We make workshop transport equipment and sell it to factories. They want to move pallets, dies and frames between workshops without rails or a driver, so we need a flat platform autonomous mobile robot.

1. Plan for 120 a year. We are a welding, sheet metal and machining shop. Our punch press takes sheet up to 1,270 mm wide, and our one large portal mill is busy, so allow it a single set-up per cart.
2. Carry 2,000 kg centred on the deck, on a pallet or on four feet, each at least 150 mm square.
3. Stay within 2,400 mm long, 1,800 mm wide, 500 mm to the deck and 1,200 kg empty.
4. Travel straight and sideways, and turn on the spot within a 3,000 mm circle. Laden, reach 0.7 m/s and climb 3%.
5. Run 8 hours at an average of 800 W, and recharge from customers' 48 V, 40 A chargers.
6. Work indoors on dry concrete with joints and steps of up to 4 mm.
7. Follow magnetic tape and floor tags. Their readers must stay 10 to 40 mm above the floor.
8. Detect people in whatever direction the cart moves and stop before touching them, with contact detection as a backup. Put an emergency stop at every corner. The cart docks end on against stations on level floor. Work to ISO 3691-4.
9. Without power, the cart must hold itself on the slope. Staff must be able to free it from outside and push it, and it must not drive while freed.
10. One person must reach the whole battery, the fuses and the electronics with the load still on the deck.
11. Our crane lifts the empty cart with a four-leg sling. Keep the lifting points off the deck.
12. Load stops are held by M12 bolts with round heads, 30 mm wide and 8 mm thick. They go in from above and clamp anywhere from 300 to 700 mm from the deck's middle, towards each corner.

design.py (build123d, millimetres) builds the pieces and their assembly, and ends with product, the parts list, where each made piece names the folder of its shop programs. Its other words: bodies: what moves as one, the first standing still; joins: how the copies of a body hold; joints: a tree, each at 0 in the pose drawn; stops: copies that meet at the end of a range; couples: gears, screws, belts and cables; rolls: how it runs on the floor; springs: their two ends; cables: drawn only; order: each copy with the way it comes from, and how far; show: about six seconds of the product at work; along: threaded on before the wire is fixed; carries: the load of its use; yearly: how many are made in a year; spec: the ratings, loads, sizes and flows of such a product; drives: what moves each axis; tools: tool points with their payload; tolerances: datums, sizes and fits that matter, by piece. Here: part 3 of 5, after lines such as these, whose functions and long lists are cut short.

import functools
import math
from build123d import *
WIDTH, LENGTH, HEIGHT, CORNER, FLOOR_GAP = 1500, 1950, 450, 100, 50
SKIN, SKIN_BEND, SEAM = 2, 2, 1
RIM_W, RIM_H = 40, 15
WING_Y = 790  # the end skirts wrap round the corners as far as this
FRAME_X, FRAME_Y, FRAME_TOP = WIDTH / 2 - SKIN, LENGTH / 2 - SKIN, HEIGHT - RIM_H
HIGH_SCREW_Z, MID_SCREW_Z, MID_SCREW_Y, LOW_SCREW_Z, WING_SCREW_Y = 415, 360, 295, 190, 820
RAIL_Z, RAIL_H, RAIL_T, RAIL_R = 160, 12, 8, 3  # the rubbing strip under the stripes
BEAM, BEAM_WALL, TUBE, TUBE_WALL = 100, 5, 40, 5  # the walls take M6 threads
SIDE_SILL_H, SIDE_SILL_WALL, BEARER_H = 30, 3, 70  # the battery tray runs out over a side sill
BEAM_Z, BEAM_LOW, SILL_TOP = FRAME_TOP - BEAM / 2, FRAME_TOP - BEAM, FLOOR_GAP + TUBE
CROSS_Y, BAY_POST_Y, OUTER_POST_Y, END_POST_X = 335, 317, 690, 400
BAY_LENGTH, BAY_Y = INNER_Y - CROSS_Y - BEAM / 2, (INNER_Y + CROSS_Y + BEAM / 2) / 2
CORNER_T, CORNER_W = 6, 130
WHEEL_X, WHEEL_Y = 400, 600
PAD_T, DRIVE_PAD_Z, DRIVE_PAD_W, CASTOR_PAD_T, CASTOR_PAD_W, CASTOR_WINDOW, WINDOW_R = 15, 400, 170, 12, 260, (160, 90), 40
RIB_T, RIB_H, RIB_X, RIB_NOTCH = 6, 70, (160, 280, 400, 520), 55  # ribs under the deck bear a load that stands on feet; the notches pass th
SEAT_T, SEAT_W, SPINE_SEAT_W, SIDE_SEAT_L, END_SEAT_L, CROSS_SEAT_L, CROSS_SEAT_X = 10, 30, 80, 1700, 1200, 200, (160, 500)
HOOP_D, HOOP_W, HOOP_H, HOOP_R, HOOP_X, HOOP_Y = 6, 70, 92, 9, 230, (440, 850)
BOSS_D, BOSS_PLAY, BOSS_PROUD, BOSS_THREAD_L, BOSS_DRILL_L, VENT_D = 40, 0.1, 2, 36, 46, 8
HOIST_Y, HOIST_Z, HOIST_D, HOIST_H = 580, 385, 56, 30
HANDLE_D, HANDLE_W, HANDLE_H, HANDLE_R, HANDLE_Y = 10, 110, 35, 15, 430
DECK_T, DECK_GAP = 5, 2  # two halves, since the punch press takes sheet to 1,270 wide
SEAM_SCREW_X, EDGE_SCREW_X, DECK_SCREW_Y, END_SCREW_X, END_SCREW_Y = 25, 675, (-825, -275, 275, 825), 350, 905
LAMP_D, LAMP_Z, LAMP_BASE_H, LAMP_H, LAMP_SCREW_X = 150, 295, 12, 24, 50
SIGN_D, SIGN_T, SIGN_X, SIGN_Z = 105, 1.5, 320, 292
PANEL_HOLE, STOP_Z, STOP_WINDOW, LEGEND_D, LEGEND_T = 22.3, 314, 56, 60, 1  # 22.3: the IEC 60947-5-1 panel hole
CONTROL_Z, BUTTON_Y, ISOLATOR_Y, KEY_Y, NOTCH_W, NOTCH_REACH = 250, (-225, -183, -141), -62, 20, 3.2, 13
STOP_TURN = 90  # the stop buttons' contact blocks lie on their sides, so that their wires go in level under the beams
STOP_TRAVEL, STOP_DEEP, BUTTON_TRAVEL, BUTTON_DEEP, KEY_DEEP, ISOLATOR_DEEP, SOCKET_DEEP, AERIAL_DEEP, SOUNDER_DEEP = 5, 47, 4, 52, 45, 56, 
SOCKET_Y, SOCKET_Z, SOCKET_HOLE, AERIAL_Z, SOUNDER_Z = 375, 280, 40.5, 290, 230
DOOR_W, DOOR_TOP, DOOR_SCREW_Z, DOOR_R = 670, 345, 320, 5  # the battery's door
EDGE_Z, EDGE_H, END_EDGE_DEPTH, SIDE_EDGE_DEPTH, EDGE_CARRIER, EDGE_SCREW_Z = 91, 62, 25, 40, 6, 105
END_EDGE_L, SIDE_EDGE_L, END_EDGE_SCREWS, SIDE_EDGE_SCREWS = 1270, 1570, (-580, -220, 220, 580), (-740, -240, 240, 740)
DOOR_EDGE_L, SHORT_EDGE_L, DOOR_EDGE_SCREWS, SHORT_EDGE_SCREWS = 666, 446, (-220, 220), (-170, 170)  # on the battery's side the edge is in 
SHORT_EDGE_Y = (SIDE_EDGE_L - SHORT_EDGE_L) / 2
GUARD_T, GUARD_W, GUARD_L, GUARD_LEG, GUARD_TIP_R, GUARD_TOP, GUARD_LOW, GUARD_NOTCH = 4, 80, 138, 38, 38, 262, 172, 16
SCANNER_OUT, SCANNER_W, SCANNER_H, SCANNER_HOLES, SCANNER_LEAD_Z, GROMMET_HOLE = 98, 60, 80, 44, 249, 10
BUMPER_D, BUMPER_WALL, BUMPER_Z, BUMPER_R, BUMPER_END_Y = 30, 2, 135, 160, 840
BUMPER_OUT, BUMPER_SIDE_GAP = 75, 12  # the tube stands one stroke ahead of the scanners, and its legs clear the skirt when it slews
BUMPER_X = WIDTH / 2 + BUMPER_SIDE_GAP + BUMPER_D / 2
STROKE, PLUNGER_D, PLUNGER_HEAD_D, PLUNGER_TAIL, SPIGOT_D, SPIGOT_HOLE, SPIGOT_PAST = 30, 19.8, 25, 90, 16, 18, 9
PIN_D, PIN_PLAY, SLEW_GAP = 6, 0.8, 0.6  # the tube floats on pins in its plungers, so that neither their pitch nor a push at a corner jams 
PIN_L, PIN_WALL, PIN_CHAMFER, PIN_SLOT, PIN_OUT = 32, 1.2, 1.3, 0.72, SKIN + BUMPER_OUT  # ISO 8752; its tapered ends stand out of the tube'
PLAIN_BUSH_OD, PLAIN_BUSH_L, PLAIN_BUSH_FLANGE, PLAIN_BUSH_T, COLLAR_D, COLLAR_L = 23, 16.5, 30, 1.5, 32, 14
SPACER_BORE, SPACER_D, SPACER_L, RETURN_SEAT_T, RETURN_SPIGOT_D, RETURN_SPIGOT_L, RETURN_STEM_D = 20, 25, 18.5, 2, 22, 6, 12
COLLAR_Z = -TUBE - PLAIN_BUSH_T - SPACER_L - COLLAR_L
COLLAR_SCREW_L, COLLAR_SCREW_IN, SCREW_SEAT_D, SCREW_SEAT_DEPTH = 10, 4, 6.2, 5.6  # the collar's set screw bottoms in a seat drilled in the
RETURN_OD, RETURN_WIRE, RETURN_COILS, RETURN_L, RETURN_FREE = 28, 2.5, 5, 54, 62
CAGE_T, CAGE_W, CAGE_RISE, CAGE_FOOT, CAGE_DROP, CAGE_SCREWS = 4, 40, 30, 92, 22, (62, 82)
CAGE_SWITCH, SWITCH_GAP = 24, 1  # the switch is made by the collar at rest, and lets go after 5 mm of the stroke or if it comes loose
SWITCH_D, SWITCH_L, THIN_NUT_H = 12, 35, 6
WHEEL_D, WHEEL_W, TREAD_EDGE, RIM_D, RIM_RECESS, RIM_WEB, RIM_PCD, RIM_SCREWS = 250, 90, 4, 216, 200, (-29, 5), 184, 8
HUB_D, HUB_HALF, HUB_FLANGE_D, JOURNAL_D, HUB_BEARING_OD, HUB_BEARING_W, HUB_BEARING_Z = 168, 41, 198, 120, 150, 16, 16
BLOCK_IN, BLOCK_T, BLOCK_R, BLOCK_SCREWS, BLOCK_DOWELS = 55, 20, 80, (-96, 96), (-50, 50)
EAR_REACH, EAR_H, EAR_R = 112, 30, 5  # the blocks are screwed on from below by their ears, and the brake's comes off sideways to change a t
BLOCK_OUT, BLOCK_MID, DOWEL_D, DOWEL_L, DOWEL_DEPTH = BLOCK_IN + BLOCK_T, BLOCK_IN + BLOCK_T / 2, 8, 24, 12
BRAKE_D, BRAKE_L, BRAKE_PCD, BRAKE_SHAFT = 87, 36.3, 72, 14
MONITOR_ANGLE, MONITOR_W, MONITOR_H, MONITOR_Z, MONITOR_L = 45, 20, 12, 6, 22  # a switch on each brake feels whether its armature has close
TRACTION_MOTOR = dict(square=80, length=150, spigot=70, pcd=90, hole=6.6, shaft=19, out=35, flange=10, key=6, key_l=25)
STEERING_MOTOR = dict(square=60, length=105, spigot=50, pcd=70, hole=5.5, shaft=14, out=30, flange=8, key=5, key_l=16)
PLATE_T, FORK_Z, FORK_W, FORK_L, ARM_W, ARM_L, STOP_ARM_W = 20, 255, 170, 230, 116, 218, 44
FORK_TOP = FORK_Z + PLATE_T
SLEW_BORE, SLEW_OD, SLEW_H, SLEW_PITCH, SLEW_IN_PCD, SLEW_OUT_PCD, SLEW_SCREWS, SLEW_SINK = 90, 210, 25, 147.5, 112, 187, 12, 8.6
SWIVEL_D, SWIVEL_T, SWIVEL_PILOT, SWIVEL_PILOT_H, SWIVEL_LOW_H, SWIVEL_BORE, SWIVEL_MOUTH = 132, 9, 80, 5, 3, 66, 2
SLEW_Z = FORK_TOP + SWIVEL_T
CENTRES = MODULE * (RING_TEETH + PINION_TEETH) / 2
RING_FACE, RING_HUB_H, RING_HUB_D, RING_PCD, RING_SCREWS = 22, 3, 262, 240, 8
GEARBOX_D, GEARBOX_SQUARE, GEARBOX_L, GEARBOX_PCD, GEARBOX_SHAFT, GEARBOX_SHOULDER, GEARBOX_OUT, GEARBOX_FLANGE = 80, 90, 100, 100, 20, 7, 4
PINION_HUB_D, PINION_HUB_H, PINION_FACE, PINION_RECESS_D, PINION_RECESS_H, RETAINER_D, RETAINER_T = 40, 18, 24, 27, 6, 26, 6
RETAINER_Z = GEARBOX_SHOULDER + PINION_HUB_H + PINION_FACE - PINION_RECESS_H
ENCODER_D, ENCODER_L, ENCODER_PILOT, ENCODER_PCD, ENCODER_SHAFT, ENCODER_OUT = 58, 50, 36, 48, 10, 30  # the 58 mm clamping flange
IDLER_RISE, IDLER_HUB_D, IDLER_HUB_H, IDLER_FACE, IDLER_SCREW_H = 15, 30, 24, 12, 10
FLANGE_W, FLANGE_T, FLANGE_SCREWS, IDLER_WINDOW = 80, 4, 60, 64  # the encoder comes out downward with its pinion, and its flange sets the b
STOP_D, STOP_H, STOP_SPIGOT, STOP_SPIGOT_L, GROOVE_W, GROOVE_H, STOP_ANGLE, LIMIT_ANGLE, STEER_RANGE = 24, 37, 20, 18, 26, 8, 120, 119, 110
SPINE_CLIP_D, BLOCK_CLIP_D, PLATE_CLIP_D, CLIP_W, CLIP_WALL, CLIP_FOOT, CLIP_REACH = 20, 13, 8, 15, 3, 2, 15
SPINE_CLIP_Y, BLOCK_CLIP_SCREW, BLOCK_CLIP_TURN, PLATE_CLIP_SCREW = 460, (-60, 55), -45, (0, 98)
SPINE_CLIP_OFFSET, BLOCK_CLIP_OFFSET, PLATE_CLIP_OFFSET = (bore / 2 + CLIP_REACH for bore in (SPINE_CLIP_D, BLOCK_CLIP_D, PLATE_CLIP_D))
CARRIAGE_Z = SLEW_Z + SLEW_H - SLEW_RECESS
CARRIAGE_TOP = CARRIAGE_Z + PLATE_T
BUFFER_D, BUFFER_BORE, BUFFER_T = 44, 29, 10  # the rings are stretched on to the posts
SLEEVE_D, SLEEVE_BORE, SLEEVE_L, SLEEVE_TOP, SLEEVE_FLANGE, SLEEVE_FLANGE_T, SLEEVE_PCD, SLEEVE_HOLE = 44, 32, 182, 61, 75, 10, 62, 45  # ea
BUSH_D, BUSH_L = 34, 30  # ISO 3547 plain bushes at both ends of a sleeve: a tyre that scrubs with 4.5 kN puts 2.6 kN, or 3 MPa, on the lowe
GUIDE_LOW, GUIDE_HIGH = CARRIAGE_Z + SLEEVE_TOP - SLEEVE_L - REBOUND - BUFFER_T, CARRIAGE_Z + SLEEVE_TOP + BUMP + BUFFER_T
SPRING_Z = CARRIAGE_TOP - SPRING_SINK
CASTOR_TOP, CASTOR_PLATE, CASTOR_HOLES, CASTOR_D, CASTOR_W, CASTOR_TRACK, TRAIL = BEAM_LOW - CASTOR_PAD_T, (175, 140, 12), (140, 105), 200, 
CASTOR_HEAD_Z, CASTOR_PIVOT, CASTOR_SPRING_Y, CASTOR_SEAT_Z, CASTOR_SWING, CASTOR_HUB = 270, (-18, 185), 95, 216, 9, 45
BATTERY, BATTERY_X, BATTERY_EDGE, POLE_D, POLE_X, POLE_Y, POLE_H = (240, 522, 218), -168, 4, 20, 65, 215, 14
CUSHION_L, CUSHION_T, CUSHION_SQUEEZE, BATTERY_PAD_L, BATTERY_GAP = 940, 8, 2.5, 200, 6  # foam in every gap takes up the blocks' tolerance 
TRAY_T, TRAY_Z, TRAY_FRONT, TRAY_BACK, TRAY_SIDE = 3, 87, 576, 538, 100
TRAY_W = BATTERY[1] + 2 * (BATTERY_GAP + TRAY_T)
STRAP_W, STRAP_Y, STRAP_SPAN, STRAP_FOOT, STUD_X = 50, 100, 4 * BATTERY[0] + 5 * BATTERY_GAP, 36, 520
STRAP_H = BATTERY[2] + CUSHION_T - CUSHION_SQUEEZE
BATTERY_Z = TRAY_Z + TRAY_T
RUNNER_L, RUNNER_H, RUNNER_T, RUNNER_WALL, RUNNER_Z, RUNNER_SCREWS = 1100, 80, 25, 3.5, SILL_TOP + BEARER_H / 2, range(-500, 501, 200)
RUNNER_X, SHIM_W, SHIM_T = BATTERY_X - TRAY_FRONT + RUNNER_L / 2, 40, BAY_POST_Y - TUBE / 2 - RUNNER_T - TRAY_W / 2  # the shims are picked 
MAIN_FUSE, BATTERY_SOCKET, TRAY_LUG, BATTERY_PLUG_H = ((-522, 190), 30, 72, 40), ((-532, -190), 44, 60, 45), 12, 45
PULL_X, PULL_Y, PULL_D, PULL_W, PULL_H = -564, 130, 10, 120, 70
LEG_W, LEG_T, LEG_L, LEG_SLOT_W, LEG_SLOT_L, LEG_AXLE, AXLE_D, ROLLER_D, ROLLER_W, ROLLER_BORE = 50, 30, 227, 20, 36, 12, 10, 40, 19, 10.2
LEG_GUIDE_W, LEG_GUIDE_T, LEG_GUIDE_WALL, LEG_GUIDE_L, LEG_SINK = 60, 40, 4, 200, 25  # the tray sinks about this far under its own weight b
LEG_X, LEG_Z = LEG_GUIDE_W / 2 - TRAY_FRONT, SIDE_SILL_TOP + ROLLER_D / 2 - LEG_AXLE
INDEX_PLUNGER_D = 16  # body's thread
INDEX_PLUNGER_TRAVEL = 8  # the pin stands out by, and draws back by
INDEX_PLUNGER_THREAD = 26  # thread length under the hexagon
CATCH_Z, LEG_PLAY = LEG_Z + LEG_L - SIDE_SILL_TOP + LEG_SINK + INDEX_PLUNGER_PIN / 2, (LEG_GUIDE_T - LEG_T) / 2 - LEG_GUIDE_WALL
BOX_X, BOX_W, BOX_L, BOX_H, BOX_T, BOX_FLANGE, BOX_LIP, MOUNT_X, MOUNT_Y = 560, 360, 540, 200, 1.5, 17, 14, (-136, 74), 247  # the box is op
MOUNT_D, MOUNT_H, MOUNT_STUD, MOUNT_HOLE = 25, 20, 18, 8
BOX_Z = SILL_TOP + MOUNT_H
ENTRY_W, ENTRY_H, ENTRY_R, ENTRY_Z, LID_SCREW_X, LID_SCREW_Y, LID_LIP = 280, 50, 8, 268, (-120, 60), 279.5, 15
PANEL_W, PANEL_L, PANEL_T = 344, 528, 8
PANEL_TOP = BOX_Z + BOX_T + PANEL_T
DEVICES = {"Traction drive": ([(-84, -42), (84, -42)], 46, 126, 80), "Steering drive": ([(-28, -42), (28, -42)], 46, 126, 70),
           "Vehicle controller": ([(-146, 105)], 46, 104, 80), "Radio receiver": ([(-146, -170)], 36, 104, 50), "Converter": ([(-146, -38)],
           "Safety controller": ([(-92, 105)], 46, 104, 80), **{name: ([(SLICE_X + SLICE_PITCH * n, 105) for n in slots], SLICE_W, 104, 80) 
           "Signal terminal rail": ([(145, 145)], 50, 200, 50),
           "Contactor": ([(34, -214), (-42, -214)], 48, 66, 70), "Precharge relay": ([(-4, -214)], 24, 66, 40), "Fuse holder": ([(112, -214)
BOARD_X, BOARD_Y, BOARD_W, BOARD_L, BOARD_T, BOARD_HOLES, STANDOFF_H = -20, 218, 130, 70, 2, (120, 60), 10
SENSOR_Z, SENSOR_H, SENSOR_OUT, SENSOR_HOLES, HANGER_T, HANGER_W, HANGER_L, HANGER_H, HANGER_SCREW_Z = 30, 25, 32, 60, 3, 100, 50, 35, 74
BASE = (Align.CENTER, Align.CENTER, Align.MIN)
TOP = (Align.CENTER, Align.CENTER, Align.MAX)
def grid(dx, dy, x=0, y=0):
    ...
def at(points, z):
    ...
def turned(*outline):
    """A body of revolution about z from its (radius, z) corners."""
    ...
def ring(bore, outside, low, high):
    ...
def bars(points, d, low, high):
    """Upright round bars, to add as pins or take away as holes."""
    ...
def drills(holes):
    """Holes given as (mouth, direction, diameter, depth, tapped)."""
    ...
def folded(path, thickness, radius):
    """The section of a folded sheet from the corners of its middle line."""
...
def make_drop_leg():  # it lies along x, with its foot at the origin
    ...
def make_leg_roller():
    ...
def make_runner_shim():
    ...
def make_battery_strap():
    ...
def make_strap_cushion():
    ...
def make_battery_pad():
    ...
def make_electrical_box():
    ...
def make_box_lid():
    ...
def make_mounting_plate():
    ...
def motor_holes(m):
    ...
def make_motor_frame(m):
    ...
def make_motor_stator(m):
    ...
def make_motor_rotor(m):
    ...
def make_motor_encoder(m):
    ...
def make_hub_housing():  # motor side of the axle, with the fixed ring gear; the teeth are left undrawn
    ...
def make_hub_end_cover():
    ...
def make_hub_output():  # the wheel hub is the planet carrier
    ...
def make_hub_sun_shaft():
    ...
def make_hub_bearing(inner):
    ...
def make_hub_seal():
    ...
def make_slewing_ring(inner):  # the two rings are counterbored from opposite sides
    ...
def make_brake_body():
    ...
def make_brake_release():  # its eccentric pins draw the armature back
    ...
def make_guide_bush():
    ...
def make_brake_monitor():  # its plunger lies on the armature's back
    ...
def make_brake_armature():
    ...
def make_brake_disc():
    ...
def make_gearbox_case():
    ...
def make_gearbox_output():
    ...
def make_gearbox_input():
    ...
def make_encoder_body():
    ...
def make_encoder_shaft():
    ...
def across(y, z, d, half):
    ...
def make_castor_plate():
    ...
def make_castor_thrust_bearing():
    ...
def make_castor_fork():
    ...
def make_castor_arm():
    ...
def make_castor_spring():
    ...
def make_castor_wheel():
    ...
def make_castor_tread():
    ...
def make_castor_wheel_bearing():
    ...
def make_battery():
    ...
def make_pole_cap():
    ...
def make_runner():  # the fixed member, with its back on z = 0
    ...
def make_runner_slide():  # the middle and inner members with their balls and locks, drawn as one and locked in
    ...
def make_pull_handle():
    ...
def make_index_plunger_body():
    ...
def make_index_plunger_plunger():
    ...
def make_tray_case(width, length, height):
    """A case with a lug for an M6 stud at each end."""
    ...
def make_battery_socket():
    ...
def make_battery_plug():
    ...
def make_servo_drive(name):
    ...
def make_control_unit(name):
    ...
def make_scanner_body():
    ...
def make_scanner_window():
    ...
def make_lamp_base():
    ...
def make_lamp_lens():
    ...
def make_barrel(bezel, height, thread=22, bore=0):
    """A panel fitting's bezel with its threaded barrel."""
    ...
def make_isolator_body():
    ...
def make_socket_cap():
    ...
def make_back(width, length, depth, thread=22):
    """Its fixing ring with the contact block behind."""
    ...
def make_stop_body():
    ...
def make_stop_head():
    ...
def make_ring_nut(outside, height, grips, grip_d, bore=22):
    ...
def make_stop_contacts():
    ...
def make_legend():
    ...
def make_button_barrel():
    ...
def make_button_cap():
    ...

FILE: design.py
def make_button_blocks():
    with BuildPart() as blocks:
        with BuildSketch(Plane.XY.offset(-14)):  # collar that clips on the barrel
            RectangleRounded(30, 40, 2)
        extrude(amount=-10)
        with Locations(*at([(-10, 0), (10, 0)], -24)):
            Box(9.6, 38, BUTTON_DEEP - 24, align=TOP)
        add(bars([(0, 0)], 22.1, -18, -14) + bars(grid(20, 28), 6.6, -BUTTON_DEEP, 4 - BUTTON_DEEP), mode=Mode.SUBTRACT)
        add(bars(grid(20, 28), 5.6, 1.8 - BUTTON_DEEP, 4.2 - BUTTON_DEEP))  # terminal screws
    return blocks.part


def make_key_switch_head():
    with BuildPart() as head:
        add(turned((8, -16), (11, -16), (11, 0), (15, 0), (15, 7.5), (13.5, 9), (9.65, 9), (9.65, 2), (0, 2), (0, -2), (8, -2)))
        with Locations((0, 11.5, 0)):
            Box(3, 2.4, 1.6, align=TOP)  # lug that sits in the hole's notch
        with Locations((0, 0, -16)):
            Box(24, 4.1, 3, align=BASE, mode=Mode.SUBTRACT)  # keys the contact carrier
    return head.part


def make_key_switch_lock():
    with BuildPart() as lock:
        add(turned((0, 2), (9.5, 2), (9.5, 9.9), (8.9, 10.5), (0, 10.5)))
        with BuildSketch(Plane.YZ):  # the key
            with Locations((0, 19.5)):
                Rectangle(8, 21)
            with Locations((0, 32)):
                RectangleRounded(24, 20, 7)
            with Locations((0, 37)):
                Circle(2.5, mode=Mode.SUBTRACT)
        extrude(amount=1, both=True)
    return lock.part


def make_key_switch_contacts():
    terminals = [(0, -15), (0, 15)]
    with BuildPart() as block:
        with Locations((0, 0, -16)):
            Box(30, 34, 8)  # carrier, clamped on the barrel
        with Locations((0, 0, -20)):
            Box(9.8, 40, KEY_DEEP - 20, align=TOP)
        add(bars([(0, 0)], 22.1, -16, -12) + bars(terminals, 6.6, -KEY_DEEP, 4 - KEY_DEEP), mode=Mode.SUBTRACT)
        add(bars(terminals, 5.8, 2 - KEY_DEEP, 4 - KEY_DEEP))
        with Locations((0, 0, -16)):
            Box(24, 4, 2.8, align=BASE)
        with Locations(*at([(0, -20), (0, 20)], 8 - KEY_DEEP)):
            Box(5, 8, 4, mode=Mode.SUBTRACT)  # wire entries
    return block.part


def make_isolator_knob():
    with BuildPart() as knob:
        add(bars([(0, 0)], 41.8, 3, 18))
        with BuildSketch(Plane.XY.offset(18)):
            SlotOverall(41, 10, rotation=90)
        extrude(amount=12)
    return knob.part


def make_edge_carrier(length, screws):
    with BuildPart() as carrier:
        Box(length, EDGE_H, EDGE_CARRIER, align=BASE)
        add(bars([(x, EDGE_SCREW_Z - EDGE_Z) for x in screws], 5, 0, EDGE_CARRIER), mode=Mode.SUBTRACT)
    return carrier.part


def make_edge_rubber(length, depth=SIDE_EDGE_DEPTH):
    with BuildPart() as rubber:
        with BuildSketch(Plane.YZ) as section:
            with Locations((0, (depth + EDGE_CARRIER) / 2)):
                Rectangle(EDGE_H - 2, depth - EDGE_CARRIER)
            fillet(section.vertices().group_by(Axis.Y)[-1], 8)
        extrude(amount=length / 2, both=True)
        with Locations((0, 0, EDGE_CARRIER)):
            Box(length - 6, EDGE_H - 12, depth - EDGE_CARRIER - 4, align=BASE, mode=Mode.SUBTRACT)  # the switching chamber
    return rubber.part


def make_rubbing_strip(length):
    with BuildPart() as strip:
        Box(length, RAIL_H, RAIL_T, align=BASE)
        fillet(strip.edges().filter_by(Axis.X).group_by(Axis.Z)[-1], RAIL_R)
    return strip.part


def make_end_rubbing_strip():  # it follows the end skirt round its corners
    out, nook = RAIL_T / 2, RAIL_T / 2 * math.tan(math.radians(22.5))
    path = [(s * x, y) for s in (-1, 1) for x, y in [(WIDTH / 2 + out, -WING_Y - SEAM / 2), (WIDTH / 2 + out, CORNER - LENGTH / 2 - nook), (WIDTH / 2 - CORNER + nook, -LENGTH / 2 - out)][::-s]]
    with BuildPart() as strip:
        extrude(folded(path, RAIL_T, SKIN_BEND + SKIN), amount=RAIL_H / 2, both=True)
        outside = Face(Wire.make_polygon([(x, y, 0) for x, y in path]))
        fillet([e for e in strip.edges() if abs(abs(e.center().Z) - RAIL_H / 2) < 1e-3 and outside.distance_to(((e @ 0.5).X, (e @ 0.5).Y)) > 1], RAIL_R)
    return strip.part


def make_hoist_ring():
    with BuildPart() as hoist:
        with BuildLine(Plane.XY.offset(HOIST_H - 8)) as path:
            FilletPolyline((-21, -24), (-21, -116), (21, -116), (21, -24), radius=20)
        with BuildSketch(Plane((-21, -24, HOIST_H - 8), z_dir=(0, 1, 0))):
            Circle(7)
        sweep(path=path.line)
        add(turned((10.5, 0), (HOIST_D / 2, 0), (HOIST_D / 2, HOIST_H - 3), (HOIST_D / 2 - 3, HOIST_H), (10.5, HOIST_H)))
        add(across(-27, HOIST_H - 8, 22, 31))
    return hoist.part


def make_floor_sensor(length, width):
    with BuildPart() as sensor:
        Box(length, width, SENSOR_H, align=TOP)
        add(bars([(x, 0) for x, _ in HANGER_HOLES], 4, -9, 0), mode=Mode.SUBTRACT)
    return sensor.part


def make_inductive_switch():
    return turned((0, 0), (SWITCH_D / 2 - 0.5, 0), (SWITCH_D / 2, 0.5), (SWITCH_D / 2, SWITCH_L - 3), (4, SWITCH_L - 3), (4, SWITCH_L), (0, SWITCH_L))


def make_entry_grommet():
    with BuildPart() as grommet:
        for grow, low, high in ((8, -BOX_T - 1.5, -BOX_T), (0, -BOX_T, 0), (8, 0, 1.5)):
            with BuildSketch(Plane.XY.offset(low)):
                RectangleRounded(ENTRY_W + grow, ENTRY_H + grow, ENTRY_R + grow / 2)
                RectangleRounded(ENTRY_W - 3, ENTRY_H - 3, ENTRY_R - 1.5, mode=Mode.SUBTRACT)
            extrude(amount=high - low)
    return grommet.part


def make_lead_grommet():
    r = GROMMET_HOLE / 2
    return turned((2.5, -SKIN - 2), (r - 0.5, -SKIN - 2), (r + 0.8, -SKIN), (r, -SKIN), (r, 0), (r + 2, 0), (r + 2, 1.5), (2.5, 1.5))


def make_rubber_mount():
    return turned((0, -MOUNT_STUD), (3, -MOUNT_STUD), (3, 0), (MOUNT_D / 2, 0), (MOUNT_D / 2, MOUNT_H), (3, MOUNT_H), (3, MOUNT_H + MOUNT_STUD), (0, MOUNT_H + MOUNT_STUD))


def make_cable_clamp(bore, offset):
    rise = bore / 2 + CLIP_WALL
    with BuildPart() as clip:
        with BuildSketch(Plane.XZ):
            with Locations((0, rise)):
                Circle(rise)
            Rectangle(offset + CLIP_W / 2, CLIP_FOOT, align=(Align.MIN, Align.MIN))
            with Locations((0, rise)):
                Circle(bore / 2, mode=Mode.SUBTRACT)
        extrude(amount=CLIP_W / 2, both=True)
        add(bars([(offset, 0)], 6.4, 0, CLIP_FOOT), mode=Mode.SUBTRACT)
    return clip.part


def make_tube_plug():
    head, deep, sleeve = 4, 13, BUMPER_D / 2 - BUMPER_WALL - 1.2
    with BuildPart() as plug:
        Cylinder(BUMPER_D / 2, head, align=BASE)
        fillet(plug.edges().sort_by(Axis.Z)[-1], 1.6)
        add(ring(2 * sleeve - 3.2, 2 * sleeve, -deep, 0))
        add([ring(2 * sleeve, BUMPER_D - 2 * BUMPER_WALL, -2.8 * k, 0.9 - 2.8 * k) for k in range(1, 5)])  # ribs
    return plug.part


def make_plain_bush():
    return turned((10, PLAIN_BUSH_T - PLAIN_BUSH_L), (PLAIN_BUSH_OD / 2 - 0.4, PLAIN_BUSH_T - PLAIN_BUSH_L), (PLAIN_BUSH_OD / 2, PLAIN_BUSH_T + 1.2 - PLAIN_BUSH_L), (PLAIN_BUSH_OD / 2, 0),
                  (PLAIN_BUSH_FLANGE / 2, 0), (PLAIN_BUSH_FLANGE / 2, PLAIN_BUSH_T), (10, PLAIN_BUSH_T))


def make_shaft_collar():
    with BuildPart() as collar:
        add(ring(20, COLLAR_D, 0, COLLAR_L))
        add(drills([((0, 0, COLLAR_L / 2), (1, 0, 0), 6, COLLAR_D / 2, True)]), mode=Mode.SUBTRACT)
    return collar.part


# ======== Standard parts
CAP_HEAD = {3: (5.5, 2.5), 4: (7, 3), 5: (8.5, 4), 6: (10, 5), 8: (13, 6), 10: (16, 8), 12: (18, 10), 20: (30, 17)}  # head, key
BUTTON_HEAD = {4: (7.6, 2.2, 2.5), 5: (9.5, 2.75, 3), 6: (10.5, 3.3, 4)}  # head, height, key
WIDE_WASHER = (6.4, 18, 1.6)  # bore, outside, thickness
NUT = {6: (10, 5.2), 12: (18, THIN_NUT_H), 16: (24, 14.8)}  # across flats, height


def socket_screw(d, length, head, key):
    """head: its outline from the shank up to the top."""
    top = head[-1][1]
    with BuildPart() as screw:
        add(turned((0, -length), (d / 2 - 0.4, -length), (d / 2, 0.4 - length), *head, (0, top)))
        with BuildSketch(Plane.XY.offset(top)):
            RegularPolygon(key / 2, 6, major_radius=False)
        extrude(amount=-0.6 * key, mode=Mode.SUBTRACT)
    return screw.part


@functools.cache
def make_cap_screw(d, length):
    head, key = CAP_HEAD[d]
    return socket_screw(d, length, [(d / 2, 0), (head / 2, 0), (head / 2, 0.9 * d), (head / 2 - 0.1 * d, d)], key)


@functools.cache
def make_button_screw(d, length):
    head, high, key = BUTTON_HEAD[d]
    return socket_screw(d, length, [(d / 2, 0), (head / 2, 0), (head / 2, 0.15 * high), (0.42 * head, 0.6 * high), (0.26 * head, high)], key)


def make_sunk_screw(length):
    return socket_screw(6, length, [(3, -3.72), (6.72, 0)], 4)

def make_set_screw(d, length):
    return socket_screw(d, length, [(d / 2, 0)], d / 2)


@functools.cache
def make_nut(d, collar=0, thin=False):
    flats, high = NUT[d][0], d / 2 if thin else NUT[d][1]
    with BuildPart() as nut:
        with BuildSketch():
            RegularPolygon(flats / 2, 6, major_radius=False)
        extrude(amount=high)
        if collar:
            add(bars([(0, 0)], flats - 2, high, high + collar))
        add(bars([(0, 0)], d, 0, high + collar), mode=Mode.SUBTRACT)
    return nut.part


def make_washer(bore, outside, thickness):
    return ring(bore, outside, 0, thickness)


def make_key(key, length):
    with BuildPart() as part:
        with BuildSketch():
            SlotOverall(length, key)
        extrude(amount=key)
    return part.part


def make_pin(d, length):
    return turned((0, 0), (0.4 * d, 0), (d / 2, 0.1 * d), (d / 2, length - 0.1 * d), (0.4 * d, length), (0, length))


def make_spring_pin():
    with BuildPart() as pin:
        with Locations((0, 0, -PIN_L / 2)):
            Cylinder(PIN_D / 2, PIN_L)
            chamfer(pin.edges().filter_by(GeomType.CIRCLE), PIN_CHAMFER, PIN_WALL / 2)
            Cylinder(PIN_D / 2 - PIN_WALL, PIN_L, mode=Mode.SUBTRACT)
        with Locations((0, -PIN_D / 2, -PIN_L / 2)):  # the slot lies in the line of the load
            Box(PIN_SLOT, PIN_D, PIN_L, mode=Mode.SUBTRACT)
    return pin.part


def make_stud():
    return turned((0, 0), (3, 0), (3, 15.4), (2.4, 16), (0, 16))


def make_clinch_nut():
    return turned((2.5, -0.9), (3.2, -0.9), (3.2, 0), (4.35, 0), (4.35, 2), (2.5, 2))


def make_standoff():
    with BuildPart() as standoff:
        with BuildSketch():
            RegularPolygon(2.75, 6, major_radius=False)
        extrude(amount=STANDOFF_H)
        add(bars([(0, 0)], 3, -6, 0))
        add(bars([(0, 0)], 3, STANDOFF_H - 7, STANDOFF_H), mode=Mode.SUBTRACT)
    return standoff.part


# ======== Places
FLIP = Rot(180, 0, 0)
MODULES = [half * Pos(WHEEL_X, -WHEEL_Y) for half in HALVES]
CASTORS = [Pos(-WHEEL_X, -WHEEL_Y), Pos(WHEEL_X, WHEEL_Y)]
AXLE = Plane((0, 0, WHEEL_D / 2), x_dir=(0, 1, 0), z_dir=(1, 0, 0)).location
TRACTION = AXLE * Pos(0, 0, -BLOCK_OUT)
BRAKE = AXLE * Pos(0, 0, BLOCK_OUT)
GEARBOX = Pos(0, -CENTRES, FORK_Z) * Rot(0, 0, 90)
STEERING = GEARBOX * Pos(0, 0, -GEARBOX_L)
ENCODER = Pos(0, CENTRES, FORK_Z - FLANGE_T)
IDLER = ENCODER * Rot(0, 0, 90)
MONITOR = BRAKE * Rot(0, 0, MONITOR_ANGLE)
SPINE_CLIP = Pos(0, -SPINE_CLIP_Y, BEAM_LOW) * Rot(0, 180, 0)
BLOCK_CLIP = TRACTION * Location(BLOCK_CLIP_SCREW, BLOCK_CLIP_TURN) * FLIP * Pos(-BLOCK_CLIP_OFFSET, 0)
PLATE_CLIP = Location((*PLATE_CLIP_SCREW, FORK_Z), -90) * FLIP * Pos(-PLATE_CLIP_OFFSET, 0)
CASTOR_AXLES = [Pos(s * CASTOR_TRACK / 2, TRAIL, CASTOR_D / 2) * Rot(0, 90, 0) for s in (-1, 1)]
PLUNGERS = [on(end, s * END_POST_X, BUMPER_Z, -SKIN) for end in ENDS for s in (-1, 1)]
CAGES = [end * Pos(s * END_POST_X, SKIN + TUBE, BUMPER_Z) for end in ENDS for s in (-1, 1)]
COLLARS = [plunger * Pos(0, 0, COLLAR_Z) for plunger in PLUNGERS]
HANGERS = [*(end * Pos(0, SKIN + TUBE, SENSOR_Z + SENSOR_H) for end in ENDS), facing(90, BOX_X + MOUNT_X[0] - TUBE / 2, 0) * Pos(0, 0, SENSOR_Z + SENSOR_H)]
SCANNERS = [corner * Pos(0, -SCANNER_OUT, GUARD_TOP - GUARD_T) for corner in SCANNER_CORNERS]
STOPS, BUTTONS = [on(corner, 0, STOP_Z, LEGEND_T) * Rot(0, 0, STOP_TURN) for corner in CORNERS], [on(RIGHT, y, CONTROL_Z, SKIN) for y in BUTTON_Y]
ISOLATOR, KEY_SWITCH = on(RIGHT, ISOLATOR_Y, CONTROL_Z, SKIN), on(RIGHT, KEY_Y, CONTROL_Z, SKIN)
SOCKET, AERIAL, SOUNDER = on(LEFT, SOCKET_Y, SOCKET_Z), on(LEFT, -SOCKET_Y, AERIAL_Z), on(LEFT, -SOCKET_Y, SOUNDER_Z)
DECKS = [half * Pos(0, 0, HEIGHT - DECK_T) * Rot(0, 0, -90) for half in HALVES]
TRAY, BOX, PANEL = Pos(BATTERY_X, 0, TRAY_Z), Pos(BOX_X, 0, BOX_Z), Pos(BOX_X, 0, PANEL_TOP)
RUNNERS = [Pos(RUNNER_X, s * (TRAY_W / 2 + RUNNER_T), RUNNER_Z) * Rot(s * 90, 0, 0) for s in (-1, 1)]
FUSE_PLACE, PLUG_PLACE = (TRAY * Pos(*place, TRAY_T) for place, *_ in (MAIN_FUSE, BATTERY_SOCKET))
BATTERIES = [BATTERY_X + (k - 1.5) * (BATTERY[0] + BATTERY_GAP) for k in range(4)]
POLES = [x + s * POLE_X for x in BATTERIES for s in (-1, 1)]
UPRIGHT = Rot(0, -90, 0)
LEG = Pos(BATTERY_X + LEG_X, 0)
ROLLER, CATCH = LEG * Pos(0, 0, LEG_Z + LEG_AXLE) * Rot(90, 0, 0), LEG * Pos(0, LEG_GUIDE_WALL - LEG_GUIDE_T / 2 - INDEX_PLUNGER_THREAD, CATCH_Z) * Rot(90, 0, 0)


def copies(shape, *levels):
    """The shape at every combination of the nested places."""
    places = [Location()]
    for level in levels:
        places = [a * b for a in places for b in (level if isinstance(level, list) else [level])]
    return [place * shape for place in places]


def rib_places(xs, y):
    return [Pos(x - RIB_T / 2, y, HEIGHT - DECK_T) * Location(Plane.YZ) for x in xs]


def motor_key(m):
    return key_seat(m["shaft"], m["key"], m["out"] - 3 - m["key_l"] / 2)


if __name__ == "__main__":
    button_cap, switch = make_button_cap(), make_inductive_switch()
    assembly = Compound(children=[
        *copies(make_main_beam(), SIDES, Pos(0, SKIN + BEAM / 2, BEAM_Z)),  # Main beam
        *copies(make_end_beam(), ENDS, Pos(0, SKIN + BEAM / 2, BEAM_Z)),  # End beam
        *copies(make_cross_beam(), HALVES, Pos(0, -CROSS_Y, BEAM_Z)),  # Cross beam
        Location((0, 0, BEAM_Z), 90) * make_middle_spine(),  # Middle spine-1
        *copies(make_end_spine(), HALVES, Location((0, -BAY_Y, BEAM_Z), 90)),  # End spine
        *copies(make_side_sill(), SIDES, Pos(0, SKIN + TUBE / 2, FLOOR_GAP + SIDE_SILL_H / 2)),  # Side sill
        *copies(make_end_sill(), ENDS, Pos(0, SKIN + TUBE / 2, FLOOR_GAP + TUBE / 2)),  # End sill
        *copies(make_side_post(), SIDES, [Pos(s * y, SKIN + TUBE / 2, SIDE_POST_MID) for y in (BAY_POST_Y, OUTER_POST_Y) for s in (-1, 1)], UPRIGHT),  # Side post
        *copies(make_bumper_post(), ENDS, [Pos(s * END_POST_X, SKIN + TUBE / 2, POST_MID) for s in (-1, 1)], UPRIGHT),  # Bumper post
        *copies(make_battery_bearer(), [Pos(0, -BAY_POST_Y, RUNNER_Z) * FLIP, Pos(0, BAY_POST_Y, RUNNER_Z)]),  # Battery bearer
        *copies(make_box_bearer(), [Location((BOX_X + x, 0, FLOOR_GAP + TUBE / 2), -90) for x in MOUNT_X]),  # Box bearer
        *copies(make_inner_drive_pad(), MODULES, Pos(0, 0, DRIVE_PAD_Z)),  # Inner drive pad
        *copies(make_outer_drive_pad(), MODULES, Pos(0, 0, DRIVE_PAD_Z)),  # Outer drive pad
        *copies(make_castor_pad(), HALVES, Pos(-WHEEL_X, -WHEEL_Y, CASTOR_TOP)),  # Castor pad
        *copies(make_diaphragm(), HALVES, rib_places([-x for x in RIB_X[1::2]], -BAY_Y)),  # Diaphragm
        *copies(make_bay_rib(), HALVES, rib_places([-RIB_X[0], -RIB_X[2], RIB_X[2]], -BAY_Y)),  # Bay rib
        *copies(make_pad_rib(), HALVES, rib_places([*RIB_X[:2], RIB_X[3]], -BAY_Y)),  # Pad rib
        *copies(make_middle_rib(), HALVES, rib_places(RIB_X, 0)),  # Middle rib
        *copies(make_corner_plate(), [on(corner, 0, 0, -SKIN - CORNER_T) for corner in CORNERS]),  # Corner plate
        *copies(make_side_rim(), SIDES, Pos(0, RIM_W / 2, HEIGHT - RIM_H / 2)),  # Side rim
        *copies(make_end_rim(), ENDS, Pos(0, RIM_W / 2, HEIGHT - RIM_H / 2)),  # End rim
        *copies(make_corner_rim(), CORNERS, Pos(0, RIM_W / 2, HEIGHT - RIM_H / 2)),  # Corner rim
        *copies(make_side_seat(), HALVES, Location((EDGE_SCREW_X, 0, FRAME_TOP + SEAT_T / 2), 90)),  # Side seat
        *copies(make_end_seat(), HALVES, Pos(0, -END_SCREW_Y, FRAME_TOP + SEAT_T / 2)),  # End seat
        Location((0, 0, FRAME_TOP + SEAT_T / 2), 90) * make_spine_seat(),  # Spine seat-1
        *copies(make_cross_seat(), HALVES, [Pos(s * x, -CROSS_Y, FRAME_TOP + SEAT_T / 2) for x in CROSS_SEAT_X for s in (-1, 1)]),  # Cross seat
        *copies(make_lifting_boss(), [on(side, s * HOIST_Y, HOIST_Z, BOSS_PROUD) for side in SIDES for s in (-1, 1)]),  # Lifting boss
        *copies(make_handle(), [Location((WIDTH / 2, s * HANDLE_Y, HEIGHT - RIM_H / 2), -90) for s in (-1, 1)]),  # Handle
        *copies(make_towing_eye(), HALVES, Location((0, -LENGTH / 2, HEIGHT - RIM_H / 2), 180)),  # Towing eye
        *copies(make_cable_hoop(), HALVES, [*(Location((s * HOOP_X, -y, BEAM_LOW), 90) for y in (CROSS_Y, FRAME_Y - BEAM / 2) for s in (-1, 1)), *(Pos(0, -y, BEAM_LOW) for y in HOOP_Y)], Rot(-90, 0, 0)),  # Cable hoop
        *copies(make_deck_plate(), DECKS),  # Deck plate
        *copies(make_sunk_screw(12), DECKS, at(DECK_SCREWS, DECK_T)),  # Deck screw
        *copies(make_end_skirt(), HALVES),  # End skirt
        on(RIGHT, 0, 0, -SKIN) * make_control_skirt(),  # Control skirt-1
        on(LEFT, 0, 0, -SKIN) * make_battery_skirt(),  # Battery skirt-1
        *copies(make_button_screw(6, 12), HALVES, [*(on(ENDS[0], x, z) for x, z in END_SCREWS), on(LEFT, WING_SCREW_Y, HIGH_SCREW_Z), on(RIGHT, -WING_SCREW_Y, HIGH_SCREW_Z)]),  # End skirt screw, thread lock
        *copies(make_button_screw(6, 12), [on(side, x, z) for side, screws in ((RIGHT, SIDE_SCREWS), (LEFT, SIDE_SCREWS + MID_SCREWS)) for x, z in screws]),  # Side skirt screw, thread lock
        on(RIGHT, 0, 0) * make_control_door(),  # Control door-1
        on(LEFT, 0, 0) * make_battery_door(),  # Battery door-1
        *copies(make_button_screw(6, 12), [on(side, x, z, SKIN) for side, screws in ((RIGHT, CONTROL_DOOR_SCREWS), (LEFT, DOOR_SCREWS)) for x, z in screws]),  # Door screw, thread lock
        *copies(make_end_rubbing_strip(), HALVES, Pos(0, 0, RAIL_Z)),  # End rubbing strip
        *copies(make_rubbing_strip(WING_Y - DOOR_W / 2 - SEAM), [on(side, s * (WING_Y + DOOR_W / 2) / 2, RAIL_Z) for side in SIDES for s in (-1, 1)]),  # Short rubbing strip
        *copies(make_rubbing_strip(DOOR_W), [on(side, 0, RAIL_Z, SKIN) for side in SIDES]),  # Door rubbing strip
        *copies(make_sign_disc(), [on(end, s * SIGN_X, SIGN_Z) for end in ENDS for s in (-1, 1)]),  # Sign disc
        *copies(make_lamp_base(), [on(end, 0, LAMP_Z) for end in ENDS]),  # Lamp base
        *copies(make_lamp_lens(), [on(end, 0, LAMP_Z) for end in ENDS]),  # Lamp lens
        *copies(make_button_screw(5, 12), [on(end, s * LAMP_SCREW_X, LAMP_Z, -SKIN) for end in ENDS for s in (-1, 1)], FLIP),  # Lamp screw
        *copies(make_edge_carrier(END_EDGE_L, END_EDGE_SCREWS), [on(end, 0, EDGE_Z) for end in ENDS]),  # End safety edge carrier
        *copies(make_edge_rubber(END_EDGE_L, END_EDGE_DEPTH), [on(end, 0, EDGE_Z) for end in ENDS]),  # End safety edge
        on(RIGHT, 0, EDGE_Z) * make_edge_carrier(SIDE_EDGE_L, SIDE_EDGE_SCREWS),  # Side safety edge carrier-1
        on(RIGHT, 0, EDGE_Z) * make_edge_rubber(SIDE_EDGE_L),  # Side safety edge-1
        *copies(make_edge_carrier(SHORT_EDGE_L, SHORT_EDGE_SCREWS), [on(LEFT, s * SHORT_EDGE_Y, EDGE_Z) for s in (-1, 1)]),  # Short safety edge carrier
        *copies(make_edge_rubber(SHORT_EDGE_L), [on(LEFT, s * SHORT_EDGE_Y, EDGE_Z) for s in (-1, 1)]),  # Short safety edge
        on(LEFT, 0, EDGE_Z, SKIN) * make_edge_carrier(DOOR_EDGE_L, DOOR_EDGE_SCREWS),  # Door safety edge carrier-1
        on(LEFT, 0, EDGE_Z, SKIN) * make_edge_rubber(DOOR_EDGE_L),  # Door safety edge-1
        *copies(make_button_screw(5, 8), [on(face, x, EDGE_SCREW_Z, -SKIN) for face, xs in (*((end, END_EDGE_SCREWS) for end in ENDS), (RIGHT, SIDE_EDGE_SCREWS), (LEFT, SHORT_EDGE_HOLES)) for x in xs], FLIP),  # Edge screw, thread lock
        *copies(make_button_screw(5, 8), [on(LEFT, x, EDGE_SCREW_Z) for x in DOOR_EDGE_SCREWS], FLIP),  # Door edge screw, thread lock
        *copies(make_legend(), STOPS, Pos(0, 0, -LEGEND_T)),  # Stop legend
        *copies(make_stop_body(), STOPS),  # Emergency stop body
        *copies(make_stop_head(), STOPS),  # Emergency stop head
        *copies(make_ring_nut(29, 6, 29, 2.9), STOPS, Pos(0, 0, -LEGEND_T)),  # Emergency stop nut
        *copies(make_stop_contacts(), STOPS),  # Emergency stop contacts
        *copies(make_button_barrel(), BUTTONS),  # Push button barrel
        *copies(button_cap, BUTTONS[::2]),  # Red button
        BUTTONS[1] * button_cap,  # Green button-1
        *copies(make_ring_nut(28, 5, 28, 2, 22.1), BUTTONS),  # Push button nut
        *copies(make_button_blocks(), BUTTONS),  # Push button contacts
        ISOLATOR * make_isolator_body(),  # Isolator body-1
        ISOLATOR * make_isolator_knob(),  # Isolator knob-1
        ISOLATOR * make_back(50, 44, ISOLATOR_DEEP),  # Isolator contacts-1
        KEY_SWITCH * make_key_switch_head(),  # Key switch body-1
        KEY_SWITCH * Rot(0, 0, 45) * make_key_switch_lock(),  # Key switch lock-1
        KEY_SWITCH * make_ring_nut(28.6, 5, 29.2, 2.4),  # Key switch nut-1
        KEY_SWITCH * make_key_switch_contacts(),  # Key switch contacts-1
        SOCKET * make_barrel(56, 16, 40, 36),  # Charge socket-1
        SOCKET * make_back(42, 42, SOCKET_DEEP, thread=40),  # Charge socket contacts-1
        SOCKET * make_socket_cap(),  # Charge socket cap-1
        AERIAL * make_barrel(48, 16),  # Aerial-1
        AERIAL * make_back(24, 24, AERIAL_DEEP),  # Aerial nut-1
        SOUNDER * make_barrel(30, 12, bore=12),  # Sounder-1
        SOUNDER * make_back(26, 26, SOUNDER_DEEP),  # Sounder terminals-1
        *copies(make_hoist_ring(), [on(side, s * HOIST_Y, HOIST_Z, BOSS_PROUD) for side in SIDES for s in (-1, 1)]),  # Hoist ring
        *copies(make_cap_screw(20, 60), [on(side, s * HOIST_Y, HOIST_Z, BOSS_PROUD + HOIST_H) for side in SIDES for s in (-1, 1)]),  # Hoist ring screw
        *copies(make_scanner_guard(), SCANNER_CORNERS, [Pos(0, 0, GUARD_TOP), Pos(0, 0, GUARD_LOW) * Rot(0, 180, 0)]),  # Scanner guard
        *copies(make_button_screw(6, 12), [on(corner, x, z, GUARD_T) for corner in SCANNER_CORNERS for x, z in GUARD_SCREWS]),  # Guard screw, thread lock
        *copies(make_scanner_body(), SCANNERS),  # Scanner body
        *copies(make_scanner_window(), SCANNERS),  # Scanner window
        *copies(make_button_screw(4, 10), SCANNERS, at(grid(SCANNER_HOLES, SCANNER_HOLES), GUARD_T)),  # Scanner screw
        *copies(make_lead_grommet(), [on(corner, 0, SCANNER_LEAD_Z) for corner in SCANNER_CORNERS]),  # Scanner grommet
        *copies(make_bumper_tube(), HALVES, Location((0, -BUMPER_END_Y, BUMPER_Z), 180)),  # Bumper tube
        *copies(make_plunger(), PLUNGERS),  # Plunger
        *copies(make_spring_pin(), ENDS, [Pos(s * END_POST_X, -BUMPER_OUT, BUMPER_Z + PIN_L / 2) for s in (-1, 1)]),  # Bumper pin
        *copies(make_tube_plug(), HALVES, [Pos(s * BUMPER_X, -BUMPER_END_Y, BUMPER_Z) for s in (-1, 1)], Rot(-90, 0, 0)),  # Bumper plug
        *copies(make_plain_bush(), PLUNGERS),  # Outer plunger bush
        *copies(make_plain_bush(), PLUNGERS, Pos(0, 0, -TUBE) * FLIP),  # Inner plunger bush
        *copies(make_plunger_spacer(), COLLARS, Pos(0, 0, COLLAR_L)),  # Plunger spacer
        *copies(make_shaft_collar(), COLLARS),  # Plunger collar
        *copies(make_set_screw(6, COLLAR_SCREW_L), COLLARS, Pos(PLUNGER_D / 2 - COLLAR_SCREW_IN + COLLAR_SCREW_L, 0, COLLAR_L / 2) * Rot(0, 90, 0)),  # Collar screw, thread lock
        *copies(make_bumper_spring(), COLLARS, Pos(0, 0, -RETURN_L)),  # Bumper spring
        *copies(make_spring_seat(), COLLARS, Pos(0, 0, -RETURN_L - RETURN_SEAT_T)),  # Spring seat
        *copies(make_bumper_bracket(), CAGES),  # Bumper bracket
        *copies(make_cap_screw(6, 12), CAGES, [Pos(0, CAGE_T, z) for z in CAGE_SCREWS], Rot(-90, 0, 0)),  # Bumper bracket screw, thread lock
        *copies(switch, CAGES, Pos(0, CAGE_SWITCH, COLLAR_D / 2 + SWITCH_GAP)),  # Bumper switch
        *copies(make_nut(12), CAGES, [Pos(0, CAGE_SWITCH, CAGE_RISE - THIN_NUT_H), Pos(0, CAGE_SWITCH, CAGE_RISE + CAGE_T)]),  # Bumper switch nut
        *copies(make_guide_post(), MODULES, at(GUIDES, GUIDE_LOW)),  # Guide post
        *copies(make_washer(17, 30, 3), MODULES, at(GUIDES, DRIVE_PAD_Z + PAD_T)),  # Top post washer
        *copies(make_nut(16, 4.8), MODULES, at(GUIDES, DRIVE_PAD_Z + PAD_T + 3)),  # Top post locknut
        *copies(make_washer(17, 50, 3), MODULES, at(GUIDES, GUIDE_LOW - 3)),  # Rebound washer
        *copies(make_nut(16, 4.8), MODULES, at(GUIDES, GUIDE_LOW - 3), FLIP),  # Rebound locknut
        *copies(make_buffer_ring(), MODULES, at(GUIDES, GUIDE_HIGH - BUFFER_T) + at(GUIDES, GUIDE_LOW)),  # Buffer ring
        *copies(make_suspension_spring(), MODULES, at(SPRINGS, SPRING_Z)),  # Suspension spring
        *copies(make_suspension_plate(), MODULES, Pos(0, 0, CARRIAGE_Z)),  # Suspension plate
        *copies(make_guide_sleeve(), MODULES, at(GUIDES, CARRIAGE_Z)),  # Guide sleeve
        *copies(make_guide_bush(), MODULES, at(GUIDES, CARRIAGE_Z + SLEEVE_TOP), [Pos(0, 0, -BUSH_L), Pos(0, 0, -SLEEVE_L)]),  # Guide bush
        *copies(make_cap_screw(6, 25), MODULES, at(SLEEVE_SCREWS, CARRIAGE_Z - SLEEVE_FLANGE_T), FLIP),  # Sleeve screw
        *copies(make_slewing_ring(False), MODULES, Pos(0, 0, SLEW_Z)),  # Slewing bearing outer ring
        *copies(make_cap_screw(8, 30), MODULES, at(SLEW_OUT, SLEW_Z + SLEW_SINK), FLIP),  # Outer ring screw
        *copies(make_ring_gear(), MODULES, Pos(0, 0, CARRIAGE_Z - RING_HUB_H - RING_FACE)),  # Ring gear
        *copies(make_cap_screw(10, 40), MODULES, at(RING_HOLES, CARRIAGE_TOP)),  # Ring gear screw
        *copies(switch, MODULES, at(LIMITS, CARRIAGE_Z + GROOVE_H)),  # Limit switch
        *copies(make_nut(12), MODULES, at(LIMITS, CARRIAGE_TOP)),  # Limit switch nut
        *copies(make_slewing_ring(True), MODULES, Pos(0, 0, SLEW_Z)),  # Slewing bearing inner ring
        *copies(make_cap_screw(8, 40), MODULES, at(SWIVEL_SCREWS, SLEW_Z + SLEW_H - SLEW_SINK)),  # Inner ring screw
        *copies(make_swivel_hub(), MODULES, Pos(0, 0, FORK_TOP)),  # Swivel hub
        *copies(make_cable_pad(), MODULES, Location((-(SWIVEL_PILOT + SWIVEL_D) / 4, 0, FORK_TOP - CUSHION_T), 90)),  # Cable pad
        *copies(make_steering_plate(), MODULES, Pos(0, 0, FORK_Z)),  # Steering plate
        *copies(make_stop_post(), MODULES, Pos(CENTRES, 0, FORK_TOP)),  # Stop post
        *copies(make_support_block(), MODULES, AXLE, [Pos(0, 0, -BLOCK_OUT), Pos(0, 0, BLOCK_IN)]),  # Support block
        *copies(make_cap_screw(12, 45), MODULES, at(FORK_SCREWS, FORK_Z - EAR_H), FLIP),  # Block screw
        *copies(make_pin(DOWEL_D, DOWEL_L), MODULES, at(FORK_DOWELS, FORK_Z - DOWEL_DEPTH)),  # Block dowel
        *copies(make_hub_housing(), MODULES, AXLE),  # Hub reducer housing
        *copies(make_hub_end_cover(), MODULES, AXLE),  # Hub reducer end cover
        *copies(make_hub_output(), MODULES, AXLE),  # Hub reducer output
        *copies(make_hub_sun_shaft(), MODULES, AXLE),  # Hub reducer sun shaft
        *copies(make_hub_bearing(True), MODULES, AXLE, [FLIP, Location()], Pos(0, 0, HUB_BEARING_Z)),  # Hub bearing inner ring
        *copies(make_hub_bearing(False), MODULES, AXLE, [FLIP, Location()], Pos(0, 0, HUB_BEARING_Z)),  # Hub bearing outer ring
        *copies(make_hub_seal(), MODULES, AXLE, [FLIP, Location()], Pos(0, 0, HUB_HALF - 8)),  # Hub lip seal
        *copies(make_cap_screw(8, 30), MODULES, AXLE, [FLIP, Location()], at(CARRIER_HOLES, BLOCK_OUT)),  # Axle screw
        *copies(make_wheel_rim(), MODULES, AXLE),  # Wheel rim
        *copies(make_wheel_tread(), MODULES, AXLE),  # Wheel tread
        *copies(make_cap_screw(8, 45), MODULES, AXLE, at(RIM_HOLES, RIM_WEB[1])),  # Rim screw
        *copies(make_motor_frame(TRACTION_MOTOR), MODULES, TRACTION),  # Traction motor frame
        *copies(make_motor_stator(TRACTION_MOTOR), MODULES, TRACTION),  # Traction motor stator
        *copies(make_motor_rotor(TRACTION_MOTOR), MODULES, TRACTION),  # Traction motor rotor
        *copies(make_motor_encoder(TRACTION_MOTOR), MODULES, TRACTION),  # Traction motor encoder
        *copies(make_key(6, 25), MODULES, TRACTION, motor_key(TRACTION_MOTOR)),  # Traction key
        *copies(make_cap_screw(6, 20), MODULES, TRACTION, at(motor_holes(TRACTION_MOTOR), -TRACTION_MOTOR["flange"]), FLIP),  # Traction motor screw
        *copies(make_brake_body(), MODULES, BRAKE),  # Brake body
        *copies(make_brake_armature(), MODULES, BRAKE),  # Brake armature
        *copies(make_brake_disc(), MODULES, BRAKE),  # Brake disc
        *copies(make_brake_release(), MODULES, BRAKE),  # Brake release lever
        *copies(make_brake_monitor(), MODULES, MONITOR),  # Brake monitor switch
        *copies(make_key(5, 16), MODULES, BRAKE, key_seat(BRAKE_SHAFT, 5, 10)),  # Brake key
        *copies(make_cap_screw(4, 45), MODULES, BRAKE, at(BRAKE_HOLES, BRAKE_L)),  # Brake screw

        *copies(make_gearbox_case(), MODULES, GEARBOX),  # Steering reducer case
        *copies(make_gearbox_output(), MODULES, GEARBOX),  # Steering reducer output
        *copies(make_gearbox_input(), MODULES, GEARBOX),  # Steering reducer input
        *copies(make_cap_screw(6, 20), MODULES, at(GEARBOX_HOLES, FORK_Z - GEARBOX_FLANGE), FLIP),  # Steering reducer screw
        *copies(make_motor_frame(STEERING_MOTOR), MODULES, STEERING),  # Steering motor frame
        *copies(make_motor_stator(STEERING_MOTOR), MODULES, STEERING),  # Steering motor stator
        *copies(make_motor_rotor(STEERING_MOTOR), MODULES, STEERING),  # Steering motor rotor
        *copies(make_motor_encoder(STEERING_MOTOR), MODULES, STEERING),  # Steering motor encoder
        *copies(make_key(5, 16), MODULES, STEERING, motor_key(STEERING_MOTOR)),  # Steering motor key
        *copies(make_cap_screw(5, 16), MODULES, STEERING, at(motor_holes(STEERING_MOTOR), -STEERING_MOTOR["flange"]), FLIP),  # Steering motor screw
        *copies(make_steering_pinion(), MODULES, GEARBOX, Pos(0, 0, GEARBOX_SHOULDER)),  # Steering pinion
        *copies(make_key(6, 25), MODULES, GEARBOX, key_seat(GEARBOX_SHAFT, 6, 24)),  # Pinion key
        *copies(make_pinion_retainer(), MODULES, GEARBOX, Pos(0, 0, RETAINER_Z)),  # Pinion retainer
        *copies(make_sunk_screw(16), MODULES, GEARBOX, Pos(0, 0, RETAINER_Z + RETAINER_T)),  # Pinion screw, thread lock
        *copies(make_encoder_body(), MODULES, ENCODER),  # Steering encoder body
        *copies(make_encoder_shaft(), MODULES, IDLER),  # Steering encoder shaft
        *copies(make_encoder_flange(), MODULES, ENCODER),  # Encoder flange
        *copies(make_cap_screw(4, 10), MODULES, ENCODER, at(ENCODER_HOLES, FLANGE_T)),  # Encoder screw
        *copies(make_button_screw(6, 12), MODULES, ENCODER, at(FLANGE_HOLES, 0), FLIP),  # Encoder flange screw, thread lock
        *copies(make_encoder_pinion(), MODULES, IDLER, Pos(0, 0, IDLER_RISE)),  # Encoder pinion
        *copies(make_set_screw(4, 10), MODULES, IDLER, Pos(ENCODER_SHAFT / 2 - 0.5 + 10, 0, IDLER_RISE + IDLER_SCREW_H) * Rot(0, 90, 0)),  # Encoder pinion screw
        *copies(make_cable_clamp(SPINE_CLIP_D, SPINE_CLIP_OFFSET), HALVES, SPINE_CLIP),  # Loop clip
        *copies(make_button_screw(6, 12), HALVES, SPINE_CLIP, Pos(SPINE_CLIP_OFFSET, 0, CLIP_FOOT)),  # Clip screw, thread lock
        *copies(make_cable_clamp(BLOCK_CLIP_D, BLOCK_CLIP_OFFSET), MODULES, BLOCK_CLIP),  # Block clip
        *copies(make_cable_clamp(PLATE_CLIP_D, PLATE_CLIP_OFFSET), MODULES, PLATE_CLIP),  # Plate clip
        *copies(make_button_screw(6, 12), MODULES, [BLOCK_CLIP * Pos(BLOCK_CLIP_OFFSET, 0, CLIP_FOOT), PLATE_CLIP * Pos(PLATE_CLIP_OFFSET, 0, CLIP_FOOT)]),  # Fork clip screw, thread lock
        *copies(make_castor_plate(), CASTORS),  # Castor plate
        *copies(make_castor_thrust_bearing(), CASTORS),  # Castor thrust bearing
        *copies(make_castor_fork(), CASTORS),  # Castor fork
        *copies(make_castor_arm(), CASTORS),  # Castor arm
        *copies(make_castor_spring(), CASTORS, Pos(0, CASTOR_SPRING_Y, CASTOR_SEAT_Z)),  # Castor spring
        *copies(make_castor_wheel(), CASTORS, CASTOR_AXLES),  # Castor wheel
        *copies(make_castor_tread(), CASTORS, CASTOR_AXLES),  # Castor tread
        *copies(make_castor_wheel_bearing(), CASTORS, CASTOR_AXLES, [FLIP, Location()], Pos(0, 0, CASTOR_HUB / 2 - 15)),  # Castor wheel bearing
        *copies(make_cap_screw(12, 30), CASTORS, at(grid(*CASTOR_HOLES), CASTOR_TOP - CASTOR_PLATE[2]), FLIP),  # Castor screw
        TRAY * make_battery_tray(),  # Battery tray-1
        *copies(make_battery(), [Pos(x, 0, BATTERY_Z) for x in BATTERIES]),  # Battery
        *copies(make_pole_cap(), [Pos(x, POLE_Y, BATTERY_Z + BATTERY[2]) for x in POLES]),  # Pole cap
        *copies(make_battery_strap(), TRAY, [Pos(0, s * STRAP_Y, TRAY_T) for s in (-1, 1)]),  # Battery strap
        *copies(make_strap_cushion(), TRAY, [Pos(0, s * STRAP_Y, TRAY_T + STRAP_H - CUSHION_T) for s in (-1, 1)]),  # Strap cushion
        *copies(make_strap_cushion(), TRAY, [Pos(0, s * (TRAY_W / 2 - TRAY_T), TRAY_SIDE - STRAP_W / 2) * Rot(s * 90, 0, 0) for s in (-1, 1)]),  # Tray liner
        *copies(make_battery_pad(), [Pos(0, s * STRAP_Y, BATTERY_Z + BATTERY[2] / 2) for s in (-1, 1)], [Pos(BATTERIES[0] - BATTERY[0] / 2, 0) * UPRIGHT, *(Pos(x + BATTERY[0] / 2, 0) * Rot(0, 90, 0) for x in BATTERIES)]),  # Battery pad
        *copies(make_stud(), TRAY, at(STUDS, 0)),  # Tray stud
        *copies(make_nut(6, 1.8), TRAY, at(STUDS, 2 * TRAY_T)),  # Tray nut
        FUSE_PLACE * make_tray_case(*MAIN_FUSE[1:]),  # Main fuse-1
        PLUG_PLACE * make_battery_socket(),  # Battery socket-1
        PLUG_PLACE * Pos(0, 0, BATTERY_SOCKET[3]) * make_battery_plug(),  # Battery plug-1
        TRAY * Pos(PULL_X, PULL_Y, TRAY_T) * Location(Plane.YZ) * make_pull_handle(),  # Pull handle-1
        *copies(make_button_screw(6, 12), TRAY, at(PULL_SCREWS, 0), FLIP),  # Pull handle screw, thread lock
        LEG * Pos(0, 0, BATTERY_Z + LEG_GUIDE_L / 2) * UPRIGHT * make_leg_guide(),  # Leg guide-1
        LEG * Pos(0, 0, LEG_Z) * UPRIGHT * make_drop_leg(),  # Drop leg-1
        ROLLER * make_leg_roller(),  # Leg roller-1
        ROLLER * Pos(0, 0, -LEG_T / 2) * make_pin(AXLE_D, LEG_T),  # Roller axle-1
        CATCH * make_index_plunger_body(),  # Leg catch body-1
        CATCH * Pos(0, 0, INDEX_PLUNGER_TRAVEL - LEG_PLAY) * make_index_plunger_plunger(),  # Leg catch pin-1
        CATCH * Pos(0, 0, LEG_GUIDE_WALL - INDEX_PLUNGER_THREAD) * make_nut(INDEX_PLUNGER_D, thin=True),  # Leg catch nut-1
        *copies(make_runner_shim(), RUNNERS, Pos(0, 0, -SHIM_T)),  # Runner shim
        *copies(make_runner(), RUNNERS),  # Runner
        *copies(make_runner_slide(), RUNNERS),  # Runner slide
        *copies(make_button_screw(6, 12), RUNNERS, [Pos(x, 0, RUNNER_WALL) for x in RUNNER_SCREWS]),  # Runner screw, thread lock
        *copies(make_button_screw(6, 12), RUNNERS, [Pos(x, 0, RUNNER_T + TRAY_T) for x in RUNNER_SCREWS]),  # Tray screw, thread lock
        *copies(make_rubber_mount(), BOX, at(MOUNTS, -MOUNT_H)),  # Rubber mount
        BOX * make_electrical_box(),  # Electrical box-1
        *copies(make_entry_grommet(), BOX, [on(half * facing(0, 0, -BOX_L / 2), 0, ENTRY_Z - BOX_Z) for half in HALVES]),  # Entry grommet
        *copies(make_clinch_nut(), BOX, at(LID_SCREWS, BOX_H - BOX_T), FLIP),  # Lid nut
        BOX * Pos(0, 0, BOX_H) * make_box_lid(),  # Box lid-1
        *copies(make_button_screw(5, 8), BOX, at(LID_SCREWS, BOX_H + BOX_T)),  # Lid screw
        PANEL * Pos(0, 0, -PANEL_T) * make_mounting_plate(),  # Mounting plate-1
        *copies(make_washer(*WIDE_WASHER), PANEL, at(MOUNTS, 0)),  # Mount washer
        *copies(make_nut(6), PANEL, at(MOUNTS, WIDE_WASHER[2])),  # Mount nut, thread lock
        *copies(make_servo_drive("Traction drive"), PANEL, at(DEVICES["Traction drive"][0], 0)),  # Traction drive
        *copies(make_servo_drive("Steering drive"), PANEL, at(DEVICES["Steering drive"][0], 0)),  # Steering drive
        *copies(make_control_unit("Vehicle controller"), PANEL, at(DEVICES["Vehicle controller"][0], 0)),  # Vehicle controller
        *copies(make_control_unit("Safety controller"), PANEL, at(DEVICES["Safety controller"][0], 0)),  # Safety controller
        *copies(make_control_unit("Safety relay module"), PANEL, at(DEVICES["Safety relay module"][0], 0)),  # Safety relay module
        *copies(make_control_unit("Speed monitor"), PANEL, at(DEVICES["Speed monitor"][0], 0)),  # Speed monitor
        *copies(make_control_unit("Safety input module"), PANEL, at(DEVICES["Safety input module"][0], 0)),  # Safety input module
